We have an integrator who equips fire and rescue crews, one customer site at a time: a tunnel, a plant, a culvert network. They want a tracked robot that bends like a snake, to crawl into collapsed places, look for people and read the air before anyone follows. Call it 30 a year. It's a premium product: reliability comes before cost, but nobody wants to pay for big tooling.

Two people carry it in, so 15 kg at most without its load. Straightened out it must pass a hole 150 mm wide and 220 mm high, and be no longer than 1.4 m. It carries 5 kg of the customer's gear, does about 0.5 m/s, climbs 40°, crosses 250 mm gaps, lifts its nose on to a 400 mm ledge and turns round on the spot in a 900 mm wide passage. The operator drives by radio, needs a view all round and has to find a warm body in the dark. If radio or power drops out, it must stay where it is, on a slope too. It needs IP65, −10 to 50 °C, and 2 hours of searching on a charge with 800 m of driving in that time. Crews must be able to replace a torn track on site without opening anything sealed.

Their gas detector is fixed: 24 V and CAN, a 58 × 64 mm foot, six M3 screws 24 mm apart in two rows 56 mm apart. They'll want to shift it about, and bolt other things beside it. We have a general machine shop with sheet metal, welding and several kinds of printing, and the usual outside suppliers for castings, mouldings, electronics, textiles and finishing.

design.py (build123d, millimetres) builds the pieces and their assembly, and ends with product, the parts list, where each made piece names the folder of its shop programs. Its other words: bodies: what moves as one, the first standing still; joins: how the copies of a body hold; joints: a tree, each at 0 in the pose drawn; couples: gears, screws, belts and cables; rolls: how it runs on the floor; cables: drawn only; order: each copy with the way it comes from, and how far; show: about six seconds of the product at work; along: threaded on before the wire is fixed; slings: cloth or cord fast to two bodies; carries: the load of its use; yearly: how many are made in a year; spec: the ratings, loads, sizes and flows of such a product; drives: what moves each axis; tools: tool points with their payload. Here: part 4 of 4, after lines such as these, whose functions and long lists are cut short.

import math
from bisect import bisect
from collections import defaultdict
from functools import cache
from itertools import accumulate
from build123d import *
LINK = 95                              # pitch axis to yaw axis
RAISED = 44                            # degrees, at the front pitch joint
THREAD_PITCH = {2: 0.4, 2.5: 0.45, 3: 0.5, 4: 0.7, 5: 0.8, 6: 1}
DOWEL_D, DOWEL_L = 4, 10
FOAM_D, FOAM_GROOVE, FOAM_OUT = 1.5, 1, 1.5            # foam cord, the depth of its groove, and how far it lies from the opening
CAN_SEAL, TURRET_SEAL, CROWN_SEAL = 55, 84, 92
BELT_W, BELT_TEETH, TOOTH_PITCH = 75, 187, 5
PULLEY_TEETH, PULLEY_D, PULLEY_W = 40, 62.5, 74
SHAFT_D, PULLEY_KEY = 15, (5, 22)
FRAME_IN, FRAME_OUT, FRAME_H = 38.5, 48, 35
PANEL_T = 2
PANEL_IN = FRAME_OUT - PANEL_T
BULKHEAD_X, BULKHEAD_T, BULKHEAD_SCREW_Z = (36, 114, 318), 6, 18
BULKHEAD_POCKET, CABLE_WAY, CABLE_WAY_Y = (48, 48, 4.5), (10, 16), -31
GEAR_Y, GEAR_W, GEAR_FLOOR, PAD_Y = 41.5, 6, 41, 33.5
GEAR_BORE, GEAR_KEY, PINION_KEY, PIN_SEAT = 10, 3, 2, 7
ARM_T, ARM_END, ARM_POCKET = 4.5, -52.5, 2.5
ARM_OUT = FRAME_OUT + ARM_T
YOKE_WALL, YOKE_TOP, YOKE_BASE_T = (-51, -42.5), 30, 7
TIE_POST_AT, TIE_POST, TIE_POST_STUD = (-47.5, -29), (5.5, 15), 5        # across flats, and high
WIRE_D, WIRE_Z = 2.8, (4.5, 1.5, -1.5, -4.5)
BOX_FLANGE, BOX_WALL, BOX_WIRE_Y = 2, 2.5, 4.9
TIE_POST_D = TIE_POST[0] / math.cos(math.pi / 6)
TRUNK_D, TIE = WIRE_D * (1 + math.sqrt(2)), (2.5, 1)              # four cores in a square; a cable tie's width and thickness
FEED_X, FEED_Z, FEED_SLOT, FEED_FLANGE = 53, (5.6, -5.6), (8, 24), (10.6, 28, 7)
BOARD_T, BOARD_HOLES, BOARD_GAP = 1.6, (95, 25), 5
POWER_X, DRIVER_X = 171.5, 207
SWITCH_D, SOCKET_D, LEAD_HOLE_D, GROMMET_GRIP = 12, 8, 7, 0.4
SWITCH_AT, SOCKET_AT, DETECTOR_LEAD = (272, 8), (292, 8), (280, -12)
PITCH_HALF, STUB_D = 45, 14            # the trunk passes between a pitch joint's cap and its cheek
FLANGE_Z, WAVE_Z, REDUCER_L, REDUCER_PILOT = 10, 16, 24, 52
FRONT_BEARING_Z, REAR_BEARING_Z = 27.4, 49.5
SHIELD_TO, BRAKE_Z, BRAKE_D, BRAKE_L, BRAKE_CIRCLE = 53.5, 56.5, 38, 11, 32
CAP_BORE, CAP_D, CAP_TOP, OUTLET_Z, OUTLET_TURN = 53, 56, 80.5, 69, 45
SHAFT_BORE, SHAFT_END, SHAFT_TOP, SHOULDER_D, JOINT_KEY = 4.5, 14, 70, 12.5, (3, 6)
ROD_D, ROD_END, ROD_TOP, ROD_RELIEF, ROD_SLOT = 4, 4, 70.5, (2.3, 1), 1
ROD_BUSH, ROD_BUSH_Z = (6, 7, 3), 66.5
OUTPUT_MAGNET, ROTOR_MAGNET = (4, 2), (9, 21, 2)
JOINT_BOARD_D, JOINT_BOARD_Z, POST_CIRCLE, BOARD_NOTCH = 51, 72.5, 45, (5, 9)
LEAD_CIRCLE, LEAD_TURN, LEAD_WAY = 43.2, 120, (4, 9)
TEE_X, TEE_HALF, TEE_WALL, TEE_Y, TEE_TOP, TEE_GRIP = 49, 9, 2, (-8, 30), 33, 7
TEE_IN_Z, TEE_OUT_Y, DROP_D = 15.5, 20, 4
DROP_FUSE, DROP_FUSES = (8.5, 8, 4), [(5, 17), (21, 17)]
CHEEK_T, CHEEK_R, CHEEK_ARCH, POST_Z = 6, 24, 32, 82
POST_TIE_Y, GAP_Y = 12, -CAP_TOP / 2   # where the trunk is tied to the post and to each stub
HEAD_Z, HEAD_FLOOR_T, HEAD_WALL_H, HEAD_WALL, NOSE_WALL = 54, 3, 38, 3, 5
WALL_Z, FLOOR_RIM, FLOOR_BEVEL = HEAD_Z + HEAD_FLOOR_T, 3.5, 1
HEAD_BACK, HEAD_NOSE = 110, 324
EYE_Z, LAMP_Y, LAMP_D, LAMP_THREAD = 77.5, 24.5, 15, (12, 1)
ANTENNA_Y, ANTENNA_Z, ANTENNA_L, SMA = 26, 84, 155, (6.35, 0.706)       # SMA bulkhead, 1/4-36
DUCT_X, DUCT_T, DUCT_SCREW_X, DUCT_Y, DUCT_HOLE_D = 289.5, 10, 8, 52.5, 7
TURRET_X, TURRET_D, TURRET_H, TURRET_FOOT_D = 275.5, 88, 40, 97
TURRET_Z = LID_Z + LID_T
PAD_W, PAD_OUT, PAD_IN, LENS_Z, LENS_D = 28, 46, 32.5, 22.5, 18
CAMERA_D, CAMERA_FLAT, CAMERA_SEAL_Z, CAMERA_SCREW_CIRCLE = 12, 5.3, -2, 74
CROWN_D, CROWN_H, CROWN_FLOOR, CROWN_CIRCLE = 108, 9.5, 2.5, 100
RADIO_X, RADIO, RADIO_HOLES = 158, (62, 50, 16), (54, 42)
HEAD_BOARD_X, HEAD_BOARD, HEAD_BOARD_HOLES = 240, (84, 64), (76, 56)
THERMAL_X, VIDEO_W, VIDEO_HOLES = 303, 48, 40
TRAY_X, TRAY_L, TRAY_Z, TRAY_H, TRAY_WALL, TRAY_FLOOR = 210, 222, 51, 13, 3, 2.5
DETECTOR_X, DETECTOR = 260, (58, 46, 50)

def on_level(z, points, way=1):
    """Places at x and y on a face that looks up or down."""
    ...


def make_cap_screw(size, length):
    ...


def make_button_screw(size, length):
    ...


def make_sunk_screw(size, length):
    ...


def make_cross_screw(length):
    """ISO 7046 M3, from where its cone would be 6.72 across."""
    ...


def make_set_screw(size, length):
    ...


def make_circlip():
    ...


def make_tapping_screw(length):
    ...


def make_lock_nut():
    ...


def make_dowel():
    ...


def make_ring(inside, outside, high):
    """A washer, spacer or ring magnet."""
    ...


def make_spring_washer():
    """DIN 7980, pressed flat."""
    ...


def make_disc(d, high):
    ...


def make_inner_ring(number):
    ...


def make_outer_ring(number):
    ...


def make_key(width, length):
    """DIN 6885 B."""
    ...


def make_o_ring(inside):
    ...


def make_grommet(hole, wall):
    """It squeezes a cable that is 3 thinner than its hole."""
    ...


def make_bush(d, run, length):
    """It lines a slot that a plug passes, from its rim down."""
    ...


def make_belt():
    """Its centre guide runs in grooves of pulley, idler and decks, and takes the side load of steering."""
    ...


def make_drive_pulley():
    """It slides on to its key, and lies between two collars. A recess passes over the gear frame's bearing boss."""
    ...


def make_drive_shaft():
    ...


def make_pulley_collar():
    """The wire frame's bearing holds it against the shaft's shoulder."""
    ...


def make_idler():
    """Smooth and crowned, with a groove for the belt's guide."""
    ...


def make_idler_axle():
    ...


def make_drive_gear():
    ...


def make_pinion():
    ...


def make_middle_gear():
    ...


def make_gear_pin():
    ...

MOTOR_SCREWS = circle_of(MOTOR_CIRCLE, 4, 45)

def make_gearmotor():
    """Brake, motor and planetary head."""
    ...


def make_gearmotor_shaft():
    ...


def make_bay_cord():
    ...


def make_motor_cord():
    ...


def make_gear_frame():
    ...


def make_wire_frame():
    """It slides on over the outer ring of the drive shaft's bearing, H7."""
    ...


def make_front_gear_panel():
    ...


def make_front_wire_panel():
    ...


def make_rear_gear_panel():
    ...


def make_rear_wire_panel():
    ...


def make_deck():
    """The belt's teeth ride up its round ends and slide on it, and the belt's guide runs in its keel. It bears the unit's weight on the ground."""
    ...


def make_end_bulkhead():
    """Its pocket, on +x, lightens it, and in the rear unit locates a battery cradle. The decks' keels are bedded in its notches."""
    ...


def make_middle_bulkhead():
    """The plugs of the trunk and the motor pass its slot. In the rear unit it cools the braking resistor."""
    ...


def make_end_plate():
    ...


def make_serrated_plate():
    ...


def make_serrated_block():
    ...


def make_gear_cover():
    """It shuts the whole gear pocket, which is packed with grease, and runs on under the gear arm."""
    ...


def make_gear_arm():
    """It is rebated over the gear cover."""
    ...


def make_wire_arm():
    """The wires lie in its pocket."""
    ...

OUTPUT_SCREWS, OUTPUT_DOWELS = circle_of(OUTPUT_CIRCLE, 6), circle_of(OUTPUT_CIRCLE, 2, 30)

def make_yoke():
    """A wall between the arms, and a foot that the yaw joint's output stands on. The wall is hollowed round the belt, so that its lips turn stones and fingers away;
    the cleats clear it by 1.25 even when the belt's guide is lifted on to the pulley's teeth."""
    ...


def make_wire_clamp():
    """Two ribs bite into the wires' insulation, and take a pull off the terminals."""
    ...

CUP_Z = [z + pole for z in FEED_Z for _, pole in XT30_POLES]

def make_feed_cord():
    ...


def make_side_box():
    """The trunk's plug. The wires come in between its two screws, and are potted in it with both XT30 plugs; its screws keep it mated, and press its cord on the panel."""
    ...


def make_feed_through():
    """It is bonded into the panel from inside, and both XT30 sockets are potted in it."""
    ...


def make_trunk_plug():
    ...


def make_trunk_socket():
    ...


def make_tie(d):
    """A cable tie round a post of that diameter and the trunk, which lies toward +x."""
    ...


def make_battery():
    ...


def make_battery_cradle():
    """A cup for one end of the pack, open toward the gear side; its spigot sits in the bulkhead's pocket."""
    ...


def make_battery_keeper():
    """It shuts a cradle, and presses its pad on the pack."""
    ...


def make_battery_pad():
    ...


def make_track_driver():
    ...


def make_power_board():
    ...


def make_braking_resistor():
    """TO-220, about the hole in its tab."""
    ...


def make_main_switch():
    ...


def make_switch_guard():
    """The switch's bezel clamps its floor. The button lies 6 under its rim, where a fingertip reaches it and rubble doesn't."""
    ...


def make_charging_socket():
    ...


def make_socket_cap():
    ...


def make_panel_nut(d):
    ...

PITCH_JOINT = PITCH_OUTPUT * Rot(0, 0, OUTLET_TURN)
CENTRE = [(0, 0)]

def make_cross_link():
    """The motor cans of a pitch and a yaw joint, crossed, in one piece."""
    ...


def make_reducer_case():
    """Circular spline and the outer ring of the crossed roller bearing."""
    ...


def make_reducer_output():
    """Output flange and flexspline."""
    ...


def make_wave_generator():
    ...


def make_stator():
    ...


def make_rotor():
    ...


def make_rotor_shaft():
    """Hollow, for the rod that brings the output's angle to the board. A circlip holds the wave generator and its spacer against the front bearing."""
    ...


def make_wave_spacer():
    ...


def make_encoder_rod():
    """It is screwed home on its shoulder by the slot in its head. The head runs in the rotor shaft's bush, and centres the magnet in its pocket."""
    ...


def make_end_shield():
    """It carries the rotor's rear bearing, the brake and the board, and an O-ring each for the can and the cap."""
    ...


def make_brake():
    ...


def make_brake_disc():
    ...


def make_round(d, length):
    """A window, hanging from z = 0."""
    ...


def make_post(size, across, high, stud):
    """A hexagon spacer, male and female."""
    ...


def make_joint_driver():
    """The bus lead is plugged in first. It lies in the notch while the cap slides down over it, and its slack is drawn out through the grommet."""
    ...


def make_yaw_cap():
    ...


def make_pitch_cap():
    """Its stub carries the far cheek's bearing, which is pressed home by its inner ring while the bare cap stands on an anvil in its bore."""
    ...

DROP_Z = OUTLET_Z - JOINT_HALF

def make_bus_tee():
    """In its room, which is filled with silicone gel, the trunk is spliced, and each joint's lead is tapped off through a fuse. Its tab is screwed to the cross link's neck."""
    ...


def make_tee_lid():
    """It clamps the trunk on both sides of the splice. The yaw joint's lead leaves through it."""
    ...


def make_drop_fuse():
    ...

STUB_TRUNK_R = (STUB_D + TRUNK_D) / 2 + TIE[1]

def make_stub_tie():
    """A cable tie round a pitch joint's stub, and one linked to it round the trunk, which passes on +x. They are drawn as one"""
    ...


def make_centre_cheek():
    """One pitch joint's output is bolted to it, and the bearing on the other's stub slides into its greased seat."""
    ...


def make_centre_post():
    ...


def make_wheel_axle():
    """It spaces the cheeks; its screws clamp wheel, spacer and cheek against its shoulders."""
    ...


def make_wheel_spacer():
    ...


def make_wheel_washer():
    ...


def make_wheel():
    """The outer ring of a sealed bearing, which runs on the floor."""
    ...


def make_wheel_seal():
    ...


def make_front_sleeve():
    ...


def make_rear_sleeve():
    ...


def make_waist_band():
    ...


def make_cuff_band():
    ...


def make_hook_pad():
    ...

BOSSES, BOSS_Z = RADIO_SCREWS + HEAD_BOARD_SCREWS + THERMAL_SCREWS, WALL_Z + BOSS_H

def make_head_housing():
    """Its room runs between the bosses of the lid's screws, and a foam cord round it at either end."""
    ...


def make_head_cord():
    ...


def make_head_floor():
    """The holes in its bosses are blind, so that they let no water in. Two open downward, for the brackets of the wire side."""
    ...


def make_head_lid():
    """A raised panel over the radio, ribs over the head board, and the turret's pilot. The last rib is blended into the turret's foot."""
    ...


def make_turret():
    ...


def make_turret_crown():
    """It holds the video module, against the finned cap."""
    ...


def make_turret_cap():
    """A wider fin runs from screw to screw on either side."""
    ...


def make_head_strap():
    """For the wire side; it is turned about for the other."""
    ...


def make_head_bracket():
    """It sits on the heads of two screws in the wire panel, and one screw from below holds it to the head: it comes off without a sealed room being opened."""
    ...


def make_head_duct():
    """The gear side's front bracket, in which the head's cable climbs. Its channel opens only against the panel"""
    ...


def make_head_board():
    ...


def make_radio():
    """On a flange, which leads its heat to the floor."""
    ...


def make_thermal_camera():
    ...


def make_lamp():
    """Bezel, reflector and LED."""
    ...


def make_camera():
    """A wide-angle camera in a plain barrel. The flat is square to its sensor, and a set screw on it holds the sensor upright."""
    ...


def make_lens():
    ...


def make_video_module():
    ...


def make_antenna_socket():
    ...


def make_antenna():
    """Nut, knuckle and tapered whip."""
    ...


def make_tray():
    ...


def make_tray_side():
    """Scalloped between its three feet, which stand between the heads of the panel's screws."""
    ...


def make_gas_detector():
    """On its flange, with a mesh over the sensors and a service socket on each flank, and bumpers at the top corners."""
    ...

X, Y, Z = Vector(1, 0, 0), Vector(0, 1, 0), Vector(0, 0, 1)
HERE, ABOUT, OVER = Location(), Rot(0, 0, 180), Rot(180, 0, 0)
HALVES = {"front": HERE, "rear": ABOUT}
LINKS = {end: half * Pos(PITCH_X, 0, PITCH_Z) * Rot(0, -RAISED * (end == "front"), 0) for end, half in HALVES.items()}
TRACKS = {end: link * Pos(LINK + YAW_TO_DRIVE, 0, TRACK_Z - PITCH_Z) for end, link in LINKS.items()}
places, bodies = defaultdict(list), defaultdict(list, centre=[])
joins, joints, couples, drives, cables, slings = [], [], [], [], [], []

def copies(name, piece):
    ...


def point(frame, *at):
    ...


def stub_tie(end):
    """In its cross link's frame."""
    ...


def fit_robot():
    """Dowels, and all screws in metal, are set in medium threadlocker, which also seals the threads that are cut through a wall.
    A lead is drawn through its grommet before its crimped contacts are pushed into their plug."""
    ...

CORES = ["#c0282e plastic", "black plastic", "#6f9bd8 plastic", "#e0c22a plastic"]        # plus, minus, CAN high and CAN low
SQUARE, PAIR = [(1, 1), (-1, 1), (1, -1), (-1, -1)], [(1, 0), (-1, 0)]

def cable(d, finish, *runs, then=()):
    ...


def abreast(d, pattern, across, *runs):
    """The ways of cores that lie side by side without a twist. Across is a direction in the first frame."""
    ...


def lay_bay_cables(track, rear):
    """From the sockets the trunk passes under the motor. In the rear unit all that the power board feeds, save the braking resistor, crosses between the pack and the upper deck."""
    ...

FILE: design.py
def lay_track_cables(end):
    """The trunk's four cores, from a side box over the yaw joint into the tee, and the leads of both joints."""
    track, link = (end + " track", TRACKS[end]), (end + " link", LINKS[end])
    y, box_y, (post_x, post_y) = ARM_POCKET - ARM_OUT - WIRE_D / 2, -FRAME_OUT - BOX_WIRE_Y, TIE_POST_AT
    upright = [((post_x - (TIE_POST_D + TRUNK_D) / 2, post_y, YOKE_TOP + z), Z) for z in (2, 13)]
    arch = [((111, -29, 39.5), Z * 0.75 - X + Y * 0.2), ((79, -9, 53), Y * 0.9 - X + Z * 0.25), ((60, 9, 53), Y - X - Z * 0.55), ((TEE_X, TEE_OUT_Y, TEE_TOP), -Z), ((TEE_X, TEE_OUT_Y, TEE_TOP - TEE_GRIP), -Z),
            ((TEE_X, TEE_OUT_Y - 10.5, TEE_IN_Z), -Y)]
    for z, cup, colour, (beside, _), way in zip(WIRE_Z, CUP_Z, CORES, SQUARE, abreast(WIRE_D, SQUARE, X, track, upright, link, arch)):
        cable(WIRE_D, colour, track, [((FEED_X, box_y, cup), -X), ((44, box_y, cup), -X), ((31, y - 2.2, (cup + z) / 2 - 1), Z * (z - cup) / 20 - X), ((17, y, z), -X), ((-14, y, z), -X), ((-34, y, z + 1.7), -X),
                                      ((-51, y, z + 1.7), -X), ((beside - 62, y + 10.5, z + 6), Y + Z * 0.7 + X * 0.15 * beside)], then=way)
    lay_bay_cables(track, end == "rear")
    pitch_splice, yaw_splice = (TEE_X, 0, DROP_Z), (TEE_X + 3, 1.5, DROP_Z - 0.5)
    cable(DROP_D, "black rubber", link, [((LINK - 18, 0, DROP_Z), -X), ((LINK - CAP_D / 2, 0, DROP_Z), -X), ((TEE_X + TEE_HALF, 1, DROP_Z), -X), (yaw_splice, Y * 0.2 - X - Z * 0.2)])
    outlet = (end + " link", LINKS[end] * PITCH_JOINT)
    cable(DROP_D, "black rubber", outlet, [((19, 0, OUTLET_Z), X), ((CAP_D / 2, 0, OUTLET_Z), X)],
          link, [((35, -22.5, DROP_Z), X + Y * 0.25), ((TEE_X, TEE_Y[0], DROP_Z), Y), (pitch_splice, Y)])
    wall = TEE_X - TEE_HALF + TEE_WALL + DROP_FUSE[2] / 2
    for (fuse_y, z), lead in zip(DROP_FUSES, (pitch_splice, yaw_splice)):
        for start, to in (((wall, fuse_y, z - DROP_FUSE[1] / 2), (TEE_X - 1, 12, z - 4)), ((wall, fuse_y, z + DROP_FUSE[1] / 2), lead)):
            cable(1.2, "red plastic", link, [(spot, Vector(to) - Vector(start)) for spot in (start, to)])


def lay_pitch_trunk():
    """From tee to tee it runs close by both pitch axes, behind the joints' caps, and crosses under the post. Its slack hangs beside the post."""
    halves = []
    for end, sag in (("front", 56), ("rear", 62)):
        link, centre, tie = (end + " link", LINKS[end]), ("centre", HALVES[end]), ("centre", LINKS[end] * stub_tie(end))
        halves.append([(link, [((TEE_X, 5, TEE_IN_Z), -Y), ((TEE_X, TEE_Y[0], TEE_IN_Z), -Y), ((33.5, -38, 19), -X - Y * 0.5)]), (tie, [((STUB_TRUNK_R, 0, 0), -Y)]),
                       (centre, [((19, GAP_Y, sag), Y * 0.1 - X), ((0, -POST_TIE_Y, POST_Z - (STUB_D + TRUNK_D) / 2), Y)])])
    runs = halves[0] + [(frame, [(at, -way) for at, way in spots[::-1]]) for frame, spots in halves[1][::-1]]
    for colour, way in zip(CORES, abreast(WIRE_D, SQUARE, X, *[part for run in runs for part in run])):
        cable(WIRE_D, colour, then=way)


def lay_cables():
    for end in HALVES:
        lay_track_cables(end)
    lay_pitch_trunk()
    front, rear = ("front track", TRACKS["front"]), ("rear track", TRACKS["rear"])
    board, deck = PANEL_IN - BOARD_GAP - BOARD_T, BOSS_Z + BOARD_T + 3
    cable(4, "black rubber", front, [((DRIVER_X + 50, 2.5 - board, 0), X), ((DUCT_X - 12, -18, -8), Y), ((DUCT_X, 32, -12), Y + Z * 0.3), ((DUCT_X, DUCT_Y, 18), Z), ((DUCT_X, DUCT_Y, WALL_Z + 12), Z),
                                     ((DUCT_X, 34, 88), -Y), ((DUCT_X + 3, -3, 89), -Y), ((DUCT_X, -20, 77), -Z - X * 0.4 - Y * 0.3), ((HEAD_BOARD_X + 33, -20, deck), Y * 0.1 - X - Z * 0.1)])
    for way in (1, -1):
        cable(1.6, "red plastic", front, [((HEAD_NOSE - 17, way * LAMP_Y, EYE_Z), -X), ((HEAD_BOARD_X + 37, way * 12, deck), -X)])
        cable(1.8, "black plastic", front, [((HEAD_BACK + 10, way * ANTENNA_Y, ANTENNA_Z), X), ((RADIO_X - 10, way * 12, BOSS_Z + RADIO[2]), X - Z)])
    cable(2.5, "black plastic", front, [((THERMAL_X - 7, 0, EYE_Z - 4), -X), ((HEAD_BOARD_X + 37, 0, deck), -X)])
    cable(3, "black plastic", front, [((RADIO_X + RADIO[0] / 2, 0, deck), X), ((HEAD_BOARD_X - 37, 0, deck), X)])
    roof = TURRET_Z + TURRET_H + CROWN_FLOOR
    cable(4, "black plastic", front, [((HEAD_BOARD_X + 20, 6, deck - 2), Z), ((TURRET_X - 4, 2, TURRET_Z + 12), Z), ((TURRET_X, 0, roof), Z)])
    for k in range(4):
        turret = ("front track", TRACKS["front"] * Pos(TURRET_X, 0, TURRET_Z) * Rot(0, 0, 90 * k))
        cable(1.6, "black plastic", turret, [((PAD_OUT - 22, 0, LENS_Z), -X), ((14, 0, TURRET_H + CROWN_FLOOR), Z)])
    x, z = DETECTOR_LEAD
    cable(4, "black rubber", rear, [((DETECTOR_X + 12, -DETECTOR[1] / 2, 72), -Y), ((x - 3, -48, 72), -Y), ((x, -62, 58), -Z), ((x, -62, z + 13), -Z), ((x, -49, z), Y), ((x, -46, z), Y),
                                    ((x - 13, -33.5, z + 4), Z * 0.5 - X), ((DRIVER_X + 50, 3 - board, -2), Z * 0.5 - X - Y * 0.5)])


order = fit_robot()
lay_cables()

SCREWS = {"Cap screw": "ISO4762", "Button screw": "ISO7380", "Sunk screw": "ISO10642", "Set screw": "ISO4026"}
ALLOY, STRONG_ALLOY, LAMINATE, STEEL, STAINLESS = "aluminium 6061-T6", "aluminium 7075-T6", "phenolic laminate", "steel C45", "stainless steel 303"
ACETAL, GEAR_STEEL = "acetal (POM)", "alloy steel 42CrMo4"
BRIGHT, BLACK, DARK, CARBON = "aluminium", "#26272a paint", "#252b29", "#2b2c30 plastic"
MADE = [(ALLOY, BRIGHT, ["Gear frame", "Wire frame", "End bulkhead", "Middle bulkhead", "End plate", "Gear cover", "Gear arm", "Wire arm", "Cross link", "End shield", "Yaw cap", "Pitch cap",
                         "Centre post", "Wheel spacer"]),
        (STRONG_ALLOY, BRIGHT, ["Yoke", "Centre cheek", "Wheel axle", "Idler axle"]),
        (ALLOY, BLACK, ["Head housing", "Head floor", "Head lid", "Head strap", "Tray", "Tray side"]),
        (ALLOY, DARK + " paint", ["Turret", "Turret crown", "Turret cap"]),
        (ALLOY, "black anodised aluminium", ["Deck", "Drive pulley"]),
        (LAMINATE, CARBON, ["Front gear panel", "Front wire panel", "Rear gear panel", "Rear wire panel"]),
        (ACETAL, "black plastic", ["Idler"]),
        (GEAR_STEEL, "blackened steel", ["Drive gear", "Middle gear", "Pinion"]),
        (STAINLESS, "stainless steel", ["Drive shaft", "Pulley collar", "Gear pin", "Rotor shaft", "Wave spacer", "Encoder rod", "Serrated plate", "Serrated block", "Wheel washer"]),
        ("PA12", "#2c2c30 plastic", ["Wire clamp", "Side box", "Feed-through", "Bus tee", "Tee lid", "Head duct", "Head bracket", "Switch guard", "Battery cradle", "Battery keeper"]),
        ("fabric", "#2e2e32 leather", ["Front sleeve", "Rear sleeve"]),
        ("FR4", "green plastic", ["Joint driver", "Track driver", "Power board", "Head board"])]


def threads(size, spots, deep, male=False, pitch=None):
    return [{"male": male, "d": size, "pitch": pitch or THREAD_PITCH[size], "from": point(at, 0, 0, 0), "to": point(at, 0, 0, -deep)} for at in spots]


def unit(name, material, finish, grams, **more):
    return {"bought": name, "material": material, "finish": finish, "grams": grams, **more}


REDUCER = "flat strain wave reducer size 20, 160:1, 34 N m, 64 N m peak, light unit with crossed roller bearing and lip seal"
MOTOR_KIT = "frameless brushless motor 50 x 10, 24 V, 0.32 N m, 0.16 N m/A"
BRAKE = "spring-applied brake 12 V 6 W, 0.4 N m"
GEARMOTOR = "brushless geared motor 24 V 80 W, 9:1, 480 rpm, IP65, with Hall sensors and a spring-applied brake of 0.3 N m, 12 V 5 W"
WHEEL = "sealed ball bearing 6201-2RS"
pieces = {name: {"folder": name.lower().replace(" ", "_").replace("-", "_"), "material": material, "finish": finish} for material, finish, names in MADE for name in names}
pieces |= {name: {"bought": f"{standard} {name.split()[-1]}", "finish": "stainless steel"} for name in places for kind, standard in SCREWS.items() if name.startswith(kind)}
pieces["Cap screw M3x25"]["finish"] = "blackened steel"        # class 12.9: the reducer's torque passes by friction
pieces |= {name: {"bought": "BEARING " + name.split()[1]} for name in places if name.startswith("Bearing")}        # all 2RS
pieces |= {name: unit(f"EPDM foam cord {FOAM_D} x {length}", "foam", "black rubber", length / 1000) for name, length in (("Bay cord", 478), ("Motor cord", 216), ("Feed cord", 70), ("Head cord", 629))}
pieces |= {
    "Tapping screw 2.9x9.5": {"bought": "TAPPING 2.9x9.5"},
    "Tapping screw 2.9x16": {"bought": "TAPPING 2.9x16"},
    "Lock nut M3": {"bought": "ISO10511 M3", "finish": "stainless steel"},
    "Cross screw M3x8": unit("cross-recessed countersunk screw ISO 7046 M3x8", "stainless steel 304", "stainless steel", 0.4, threads=threads(3, [Pos(0, 0, -2)], 6, True)),
    "Sealing washer M3": {"bought": "NYLON M3", "finish": "black plastic"},
    "Dowel": {"bought": f"ISO2338 {DOWEL_D}x{DOWEL_L}"},
    "Washer M3": {"bought": "ISO7089 M3", "finish": "stainless steel"},
    "Spring washer M3": unit("spring lock washer DIN 7980 M3", "stainless steel 304", "stainless steel", 0.1),
    "Circlip": unit("circlip DIN 471 10 x 1", "spring steel", "blackened steel", 0.3, flexible=True),
    "Rod bush": unit("polymer plain bush 6 x 7 x 3", "acetal (POM)", "#d8c770 plastic", 0.1),
    "Output magnet": {"bought": "MAGNET 4x2"},        # magnetised across its diameter
    "Cap seal": {"bought": "ORING 51.2x1"},
    "Camera seal": {"bought": "ORING 10.2x1"},
    "Can seal": {"bought": f"ORING {CAN_SEAL}x1"},
    "Turret seal": {"bought": f"ORING {TURRET_SEAL}x1"},
    "Crown seal": {"bought": f"ORING {CROWN_SEAL}x1"},
    "Key 2x6": unit("parallel key DIN 6885 B 2x2x6", STEEL, "steel", 0.2),
    "Key 3x6": unit("parallel key DIN 6885 B 3x3x6", STEEL, "steel", 0.4),
    "Key 5x22": unit("parallel key DIN 6885 B 5x5x22", STEEL, "steel", 4.3),
    "Belt": unit("timing belt HTD 935-5M-75 with nylon-faced teeth, centre guide 6 x 3.5 and cross cleats", "rubber CR", "#2c2b2a rubber", 460),
    "Gearmotor": unit(GEARMOTOR, "steel", "black paint", 415, threads=threads(3, on_level(0, MOTOR_SCREWS), 7)),
    "Gearmotor shaft": unit(GEARMOTOR, "steel", "steel", 9),
    "Reducer case": unit(REDUCER, "steel", "#8a8660 paint", 270),
    "Reducer output": unit(REDUCER, "steel", "steel", 115, threads=threads(4, on_level(0, OUTPUT_SCREWS, -1), 9) + threads(3, on_level(FLANGE_Z, CENTRE), FLANGE_Z - ROD_END + 1)),
    "Wave generator": unit(REDUCER, "steel", "steel", 45),
    "Stator": unit(MOTOR_KIT, "steel", "copper", 70),

    "Rotor": unit(MOTOR_KIT, "steel", "steel", 28),
    "Brake": unit(BRAKE, "steel", "blackened steel", 58),
    "Brake disc": unit(BRAKE, "steel", "steel", 8),
    "Rotor magnet": unit("ten-pole encoder ring magnet 21 x 9 x 2, sintered ferrite", "ferrite", "dark grey plastic", 2.8),
    "Board post": unit("hexagon spacer M2.5 x 16, male and female", "brass", "brass", 2,
                       threads=threads(2.5, [HERE], 5, True) + threads(2.5, [Pos(0, 0, JOINT_BOARD_Z - BRAKE_Z)], 6)),
    "Board spacer": unit("solder-on spacer M3 x 5", "brass", "zinc steel", 0.8, threads=threads(3, [Pos(0, 0, BOARD_GAP)], BOARD_GAP)),
    "Grommet": unit("cable grommet 7 x 3.6, for a wall of 2", "rubber EPDM", "black rubber", 0.1),
    "Shield bush": unit("oval cable bush 13 x 4 x 7", "PA6", "black plastic", 0.1),
    "Bulkhead bush": unit("oval cable bush 26 x 10 x 6", "PA6", "black plastic", 0.2),
    "Floor grommet": unit("cable grommet 7 x 3.6, for a wall of 3", "rubber EPDM", "black rubber", 0.1),
    "Drop fuse": unit("micro fuse TE5, 5 A", "PA6", "#7a4a2a plastic", 0.5),
    "Trunk plug": unit("connector AMASS XT30U-F, two poles, keyed, 15 A, 30 A peak", "PA6", "#e0b020 plastic", 0.8),
    "Trunk socket": unit("connector AMASS XT30U-M, two poles, keyed, 15 A, 30 A peak", "PA6", "#e0b020 plastic", 0.9),
    "Tie post": unit("hexagon spacer M3 x 15, male and female", "stainless steel 303", "stainless steel", 2.8,
                     threads=threads(3, [HERE], TIE_POST_STUD, True) + threads(3, [Pos(0, 0, TIE_POST[1])], 6)),
    "Post tie": unit("cable tie 2.5 x 100", "PA6", "black plastic", 0.2, flexible=True),
    "Stub tie": unit("pair of cable ties 2.5 x 60", "PA6", "black plastic", 0.2, flexible=True),
    "Yoke tie": unit("cable tie 2.5 x 60", "PA6", "black plastic", 0.1, flexible=True),
    "Battery": unit("lithium-ion pack 6S1P 21700, 21.6 V 5 Ah, 25 A, 45 A peak, with protection board and thermistor", "PVC", "blue plastic", 460),
    "Braking resistor": unit("power resistor 10 ohm 100 W, TO-220, insulated", "copper", "black plastic", 2),
    "Vent": unit("vent membrane 10 mm, IP67, on a self-adhesive PET ring", "PET", "white plastic", 0.1),
    "Battery pad": unit("self-adhesive foam pad 8 x 28 x 2", "foam", "black rubber", 0.1),
    "Main switch": unit("latching push switch 12 mm, IP67, 36 V 2 A", "aluminium", "black paint", 8, threads=threads(SWITCH_D, [HERE], 11, True, 0.75)),
    "Main switch nut": unit("panel nut M12 x 0.75", "brass", "zinc steel", 1.5, threads=threads(SWITCH_D, [Pos(0, 0, 2)], 2, False, 0.75)),
    "Charging socket": unit("sealed DC socket 5.5 x 2.1, IP67, with panel gasket", "brass", "zinc steel", 4, threads=threads(SOCKET_D, [HERE], 8, True, 1)),
    "Socket cap": unit("rubber cap for a 5.5 mm socket", "rubber EPDM", "black rubber", 0.3),
    "Charging socket nut": unit("panel nut M8 x 1", "brass", "zinc steel", 0.8, threads=threads(SOCKET_D, [Pos(0, 0, 2)], 2, False, 1)),
    "Wheel hub": unit(WHEEL, "steel", "steel", 11),
    "Wheel": unit(WHEEL, "steel", "steel", 25),
    "Wheel seal": unit(WHEEL, "rubber NBR", "black rubber", 0.5),
    "Hook pad": unit("self-adhesive hook-and-loop pad 14 x 6", "fabric", "black fabric", 0.2),
    "Waist band": unit("hook-and-loop strap 38 x 220", "fabric", "#232325 fabric", 6),
    "Cuff band": unit("hook-and-loop strap 14 x 235", "fabric", "#232325 fabric", 2.5),
    "Radio": unit("video and data radio module 2.4 GHz, 5 V 4 W", "aluminium", "aluminium", 70),
    "Video module": unit("four-channel panorama video processor 5 V 5 W, with heat spreader", "aluminium", "aluminium", 35),
    "Thermal camera": unit("thermal camera core 256 x 192, 5 V 0.6 W", "aluminium", "black paint", 22),
    "Thermal window": unit("germanium window 13 x 1.5", "glass", "#8fa89c plastic", 1),
    "Lamp": unit("LED lamp with reflector, M12 x 1, 5 V 1 W, IP67", "aluminium", "chrome", 6, threads=threads(12, [HERE], 16, True, 1)),
    "Camera": unit("HD barrel camera 12 mm with locating flat, 3.3 V 0.4 W, IP67", "aluminium", "black paint", 8),
    "Lens": unit("wide-angle front lens 12 mm", "glass", "#14141c plastic", 0.5),
    "Antenna socket": unit("SMA bulkhead socket with sealing ring, IP67", "brass", "brass", 3, threads=threads(SMA[0], [Pos(0, 0, 9)], 9, True, SMA[1])),
    "Antenna": unit("rod antenna 2.4 GHz, SMA, 155 mm", "TPE", "#2c2c2e plastic", 16, threads=threads(SMA[0], [Pos(0, 0, 7)], 7, False, SMA[1])),
    "Gas detector": unit("gas detector for oxygen, methane, carbon monoxide and temperature, 24 V 1 W, CAN with terminator", "ABS", "#2a2a2e plastic", 180),
}
pieces["Encoder rod"]["threads"] = threads(3, on_level(FLANGE_Z - ROD_RELIEF[1], CENTRE), FLANGE_Z - ROD_RELIEF[1] - ROD_END, True)

if __name__ == "__main__":
    assembly = Compound(children=[
        *copies("Cross link", make_cross_link()),  # Cross link
        *copies("Stator", make_stator()),  # Stator
        *copies("Rotor shaft", make_rotor_shaft()),  # Rotor shaft
        *copies("Rotor", make_rotor()),  # Rotor
        *copies("Rod bush", make_ring(*ROD_BUSH)),  # Rod bush
        *copies("End shield", make_end_shield()),  # End shield
        *copies("Shield bush", make_bush(*LEAD_WAY, BRAKE_Z - REAR_BEARING_Z)),  # Shield bush
        *copies("Can seal", make_o_ring(CAN_SEAL)),  # Can seal
        *copies("Reducer case", make_reducer_case()),  # Reducer case
        *copies("Reducer output", make_reducer_output()),  # Reducer output
        *copies("Wave spacer", make_wave_spacer()),  # Wave spacer
        *copies("Wave generator", make_wave_generator()),  # Wave generator
        *copies("Circlip", make_circlip()),  # Circlip
        *copies("Brake", make_brake()),  # Brake
        *copies("Brake disc", make_brake_disc()),  # Brake disc
        *copies("Rotor magnet", make_ring(*ROTOR_MAGNET)),  # Rotor magnet
        *copies("Encoder rod", make_encoder_rod()),  # Encoder rod
        *copies("Output magnet", make_disc(*OUTPUT_MAGNET)),  # Output magnet
        *copies("Cap seal", make_o_ring(CAP_BORE - 1.8)),  # Cap seal
        *copies("Board post", make_post(2.5, 4.5, JOINT_BOARD_Z - BRAKE_Z, 5)),  # Board post
        *copies("Joint driver", make_joint_driver()),  # Joint driver
        *copies("Pitch cap", make_pitch_cap()),  # Pitch cap
        *copies("Grommet", make_grommet(LEAD_HOLE_D, PANEL_T)),  # Grommet
        *copies("Yaw cap", make_yaw_cap()),  # Yaw cap
        *copies("Bus tee", make_bus_tee()),  # Bus tee
        *copies("Drop fuse", make_drop_fuse()),  # Drop fuse
        *copies("Tee lid", make_tee_lid()),  # Tee lid
        *copies("Post tie", make_tie(STUB_D)),  # Post tie
        *copies("Stub tie", make_stub_tie()),  # Stub tie
        *copies("Centre cheek", make_centre_cheek()),  # Centre cheek
        *copies("Centre post", make_centre_post()),  # Centre post
        *copies("Wheel axle", make_wheel_axle()),  # Wheel axle
        *copies("Gear frame", make_gear_frame()),  # Gear frame
        *copies("Gear pin", make_gear_pin()),  # Gear pin
        *copies("Gearmotor", make_gearmotor()),  # Gearmotor
        *copies("Gearmotor shaft", make_gearmotor_shaft()),  # Gearmotor shaft
        *copies("Drive shaft", make_drive_shaft()),  # Drive shaft
        *copies("Drive pulley", make_drive_pulley()),  # Drive pulley
        *copies("Pulley collar", make_pulley_collar()),  # Pulley collar
        *copies("End bulkhead", make_end_bulkhead()),  # End bulkhead
        *copies("Drive gear", make_drive_gear()),  # Drive gear
        *copies("Pinion", make_pinion()),  # Pinion
        *copies("Middle gear", make_middle_gear()),  # Middle gear
        *copies("Middle bulkhead", make_middle_bulkhead()),  # Middle bulkhead
        *copies("Bulkhead bush", make_bush(*CABLE_WAY, BULKHEAD_T)),  # Bulkhead bush
        *copies("Braking resistor", make_braking_resistor()),  # Braking resistor
        *copies("Idler", make_idler()),  # Idler
        *copies("Idler axle", make_idler_axle()),  # Idler axle
        *copies("Deck", make_deck()),  # Deck
        *copies("Belt", make_belt()),  # Belt
        *copies("Wire frame", make_wire_frame()),  # Wire frame
        *copies("End plate", make_end_plate()),  # End plate
        *copies("Serrated plate", make_serrated_plate()),  # Serrated plate
        *copies("Serrated block", make_serrated_block()),  # Serrated block
        *copies("Bay cord", make_bay_cord()),  # Bay cord
        *copies("Front gear panel", make_front_gear_panel()),  # Front gear panel
        *copies("Vent", make_disc(10, 0.3)),  # Vent
        *copies("Head duct", make_head_duct()),  # Head duct
        *copies("Head bracket", make_head_bracket()),  # Head bracket
        *copies("Head strap", make_head_strap()),  # Head strap
        *copies("Motor cord", make_motor_cord()),  # Motor cord
        *copies("Front wire panel", make_front_wire_panel()),  # Front wire panel
        *copies("Track driver", make_track_driver()),  # Track driver
        *copies("Board spacer", make_ring(3, 5.5, BOARD_GAP)),  # Board spacer
        *copies("Feed-through", make_feed_through()),  # Feed-through
        *copies("Trunk socket", make_trunk_socket()),  # Trunk socket
        *copies("Gear cover", make_gear_cover()),  # Gear cover
        *copies("Gear arm", make_gear_arm()),  # Gear arm
        *copies("Wire arm", make_wire_arm()),  # Wire arm
        *copies("Yoke", make_yoke()),  # Yoke
        *copies("Trunk plug", make_trunk_plug()),  # Trunk plug
        *copies("Wire clamp", make_wire_clamp()),  # Wire clamp
        *copies("Side box", make_side_box()),  # Side box
        *copies("Feed cord", make_feed_cord()),  # Feed cord
        *copies("Tie post", make_post(3, *TIE_POST, TIE_POST_STUD)),  # Tie post
        *copies("Yoke tie", make_tie(TIE_POST_D)),  # Yoke tie
        *copies("Hook pad", make_hook_pad()),  # Hook pad
        *copies("Head floor", make_head_floor()),  # Head floor
        *copies("Floor grommet", make_grommet(DUCT_HOLE_D, HEAD_FLOOR_T)),  # Floor grommet
        *copies("Radio", make_radio()),  # Radio
        *copies("Head board", make_head_board()),  # Head board
        *copies("Thermal camera", make_thermal_camera()),  # Thermal camera
        *copies("Head housing", make_head_housing()),  # Head housing
        *copies("Lamp", make_lamp()),  # Lamp
        *copies("Thermal window", make_round(13, 1.5)),  # Thermal window
        *copies("Antenna socket", make_antenna_socket()),  # Antenna socket
        *copies("Head cord", make_head_cord()),  # Head cord
        *copies("Head lid", make_head_lid()),  # Head lid
        *copies("Turret", make_turret()),  # Turret
        *copies("Camera", make_camera()),  # Camera
        *copies("Lens", make_lens()),  # Lens
        *copies("Camera seal", make_o_ring(CAMERA_D - 1.8)),  # Camera seal
        *copies("Turret seal", make_o_ring(TURRET_SEAL)),  # Turret seal
        *copies("Turret crown", make_turret_crown()),  # Turret crown
        *copies("Video module", make_video_module()),  # Video module
        *copies("Crown seal", make_o_ring(CROWN_SEAL)),  # Crown seal
        *copies("Turret cap", make_turret_cap()),  # Turret cap
        *copies("Antenna", make_antenna()),  # Antenna
        *copies("Battery cradle", make_battery_cradle()),  # Battery cradle
        *copies("Rear gear panel", make_rear_gear_panel()),  # Rear gear panel
        *copies("Battery", make_battery()),  # Battery
        *copies("Battery keeper", make_battery_keeper()),  # Battery keeper
        *copies("Battery pad", make_battery_pad()),  # Battery pad
        *copies("Power board", make_power_board()),  # Power board
        *copies("Tray side", make_tray_side()),  # Tray side
        *copies("Rear wire panel", make_rear_wire_panel()),  # Rear wire panel
        *copies("Switch guard", make_switch_guard()),  # Switch guard
        *copies("Main switch", make_main_switch()),  # Main switch
        *copies("Main switch nut", make_panel_nut(SWITCH_D)),  # Main switch nut
        *copies("Charging socket", make_charging_socket()),  # Charging socket
        *copies("Charging socket nut", make_panel_nut(SOCKET_D)),  # Charging socket nut
        *copies("Socket cap", make_socket_cap()),  # Socket cap
        *copies("Tray", make_tray()),  # Tray
        *copies("Gas detector", make_gas_detector()),  # Gas detector
        *copies("Wheel spacer", make_wheel_spacer()),  # Wheel spacer
        *copies("Wheel hub", make_inner_ring(6201)),  # Wheel hub
        *copies("Wheel", make_wheel()),  # Wheel
        *copies("Wheel seal", make_wheel_seal()),  # Wheel seal
        *copies("Wheel washer", make_wheel_washer()),  # Wheel washer
        *copies("Front sleeve", make_front_sleeve()),  # Front sleeve
        *copies("Rear sleeve", make_rear_sleeve()),  # Rear sleeve
        *copies("Cuff band", make_cuff_band()),  # Cuff band
        *copies("Waist band", make_waist_band()),  # Waist band
        *copies("Bearing 6800 inner", make_inner_ring(6800)),  # Bearing 6800 inner
        *copies("Bearing 6800 outer", make_outer_ring(6800)),  # Bearing 6800 outer
        *copies("Bearing 6801 inner", make_inner_ring(6801)),  # Bearing 6801 inner
        *copies("Bearing 6801 outer", make_outer_ring(6801)),  # Bearing 6801 outer
        *copies("Bearing 686 inner", make_inner_ring(686)),  # Bearing 686 inner
        *copies("Bearing 686 outer", make_outer_ring(686)),  # Bearing 686 outer
        *copies("Bearing 6901 inner", make_inner_ring(6901)),  # Bearing 6901 inner
        *copies("Bearing 6901 outer", make_outer_ring(6901)),  # Bearing 6901 outer
        *copies("Button screw M2.5x6", make_button_screw(2.5, 6)),  # Button screw M2.5x6
        *copies("Button screw M2.5x8", make_button_screw(2.5, 8)),  # Button screw M2.5x8
        *copies("Button screw M4x10", make_button_screw(4, 10)),  # Button screw M4x10
        *copies("Button screw M4x12", make_button_screw(4, 12)),  # Button screw M4x12
        *copies("Cap screw M2.5x12", make_cap_screw(2.5, 12)),  # Cap screw M2.5x12
        *copies("Cap screw M2.5x16", make_cap_screw(2.5, 16)),  # Cap screw M2.5x16
        *copies("Cap screw M3x10", make_cap_screw(3, 10)),  # Cap screw M3x10
        *copies("Cap screw M3x12", make_cap_screw(3, 12)),  # Cap screw M3x12
        *copies("Cap screw M3x25", make_cap_screw(3, 25)),  # Cap screw M3x25
        *copies("Cap screw M3x6", make_cap_screw(3, 6)),  # Cap screw M3x6
        *copies("Cap screw M3x8", make_cap_screw(3, 8)),  # Cap screw M3x8
        *copies("Cap screw M4x14", make_cap_screw(4, 14)),  # Cap screw M4x14
        *copies("Cap screw M4x16", make_cap_screw(4, 16)),  # Cap screw M4x16
        *copies("Cross screw M3x8", make_cross_screw(8)),  # Cross screw M3x8
        *copies("Dowel", make_dowel()),  # Dowel
        *copies("Key 2x6", make_key(PINION_KEY, GEAR_W)),  # Key 2x6
        *copies("Key 3x6", make_key(*JOINT_KEY)),  # Key 3x6
        *copies("Key 5x22", make_key(*PULLEY_KEY)),  # Key 5x22
        *copies("Lock nut M3", make_lock_nut()),  # Lock nut M3
        *copies("Sealing washer M3", make_ring(3.2, 7, 0.5)),  # Sealing washer M3
        *copies("Set screw M3x10", make_set_screw(3, 10)),  # Set screw M3x10
        *copies("Sunk screw M3x10", make_sunk_screw(3, 10)),  # Sunk screw M3x10
        *copies("Sunk screw M3x12", make_sunk_screw(3, 12)),  # Sunk screw M3x12
        *copies("Sunk screw M3x14", make_sunk_screw(3, 14)),  # Sunk screw M3x14
        *copies("Sunk screw M4x12", make_sunk_screw(4, 12)),  # Sunk screw M4x12
        *copies("Sunk screw M5x16", make_sunk_screw(5, 16)),  # Sunk screw M5x16
        *copies("Sunk screw M6x16", make_sunk_screw(6, 16)),  # Sunk screw M6x16
        *copies("Tapping screw 2.9x9.5", make_tapping_screw(9.5)),  # Tapping screw 2.9x9.5
        *copies("Tapping screw 2.9x16", make_tapping_screw(16)),  # Tapping screw 2.9x16
        *copies("Washer M3", make_ring(3.2, 7, 0.5)),  # Washer M3
        *copies("Spring washer M3", make_spring_washer()),  # Spring washer M3
    ])

FLAT = -RAISED
drive = lambda mm: {"roll": mm, **{end + " drive": mm * 360 / (PULLEY_TEETH * TOOTH_PITCH) for end in HALVES}}
product = {
    "name": "Tracked snake rescue robot",
    "yearly": 30,
    "pieces": pieces,
    "bodies": dict(bodies),
    "joins": joins,
    "joints": sorted(joints, key=lambda joint: ["centre", "link", "track"].index(joint["on"].split()[-1])),
    "couples": couples,
    "drives": drives,
    "slings": slings,
    "rolls": {"along": [1, 0, 0], "wheels": [[body, names[0]] for body, names in bodies.items() if body.endswith("wheel")]},
    "cables": cables,
    "order": order,
    "tools": [{"on": "Tray-1", "at": point(TRACKS["rear"], TRAY_X, 0, TRAY_Z + TRAY_FLOOR), "payload_kg": 5},
              {"on": "Head housing-1", "at": point(TRACKS["front"], HEAD_NOSE, 0, EYE_Z), "payload_kg": 0}],
    "carries": [{"on": ["Tray-1"], "newtons": 49}],
    "show": [{"move": {"front pitch": FLAT}, "seconds": 1},
             {"move": drive(300), "seconds": 1.2, "steady": True},
             {"move": {"front yaw": 50, "rear yaw": 50}, "seconds": 1},
             {"move": {"front yaw": -45, "rear yaw": -45}, "seconds": 1.2},
             {"move": {"front yaw": 0, "rear yaw": 0}, "seconds": 0.8},
             {"move": {"rear pitch": 18}, "seconds": 0.8},
             {"move": {"rear pitch": 0}, "seconds": 0.6},
             {"move": {"front pitch": 0}, "seconds": 1},
             {"light": True, "seconds": 0.6}],
    "spec": {"grams": 12700, "size": [None, 130, None], "volts": 24, "ip": 65, "run_hours": 2},
}
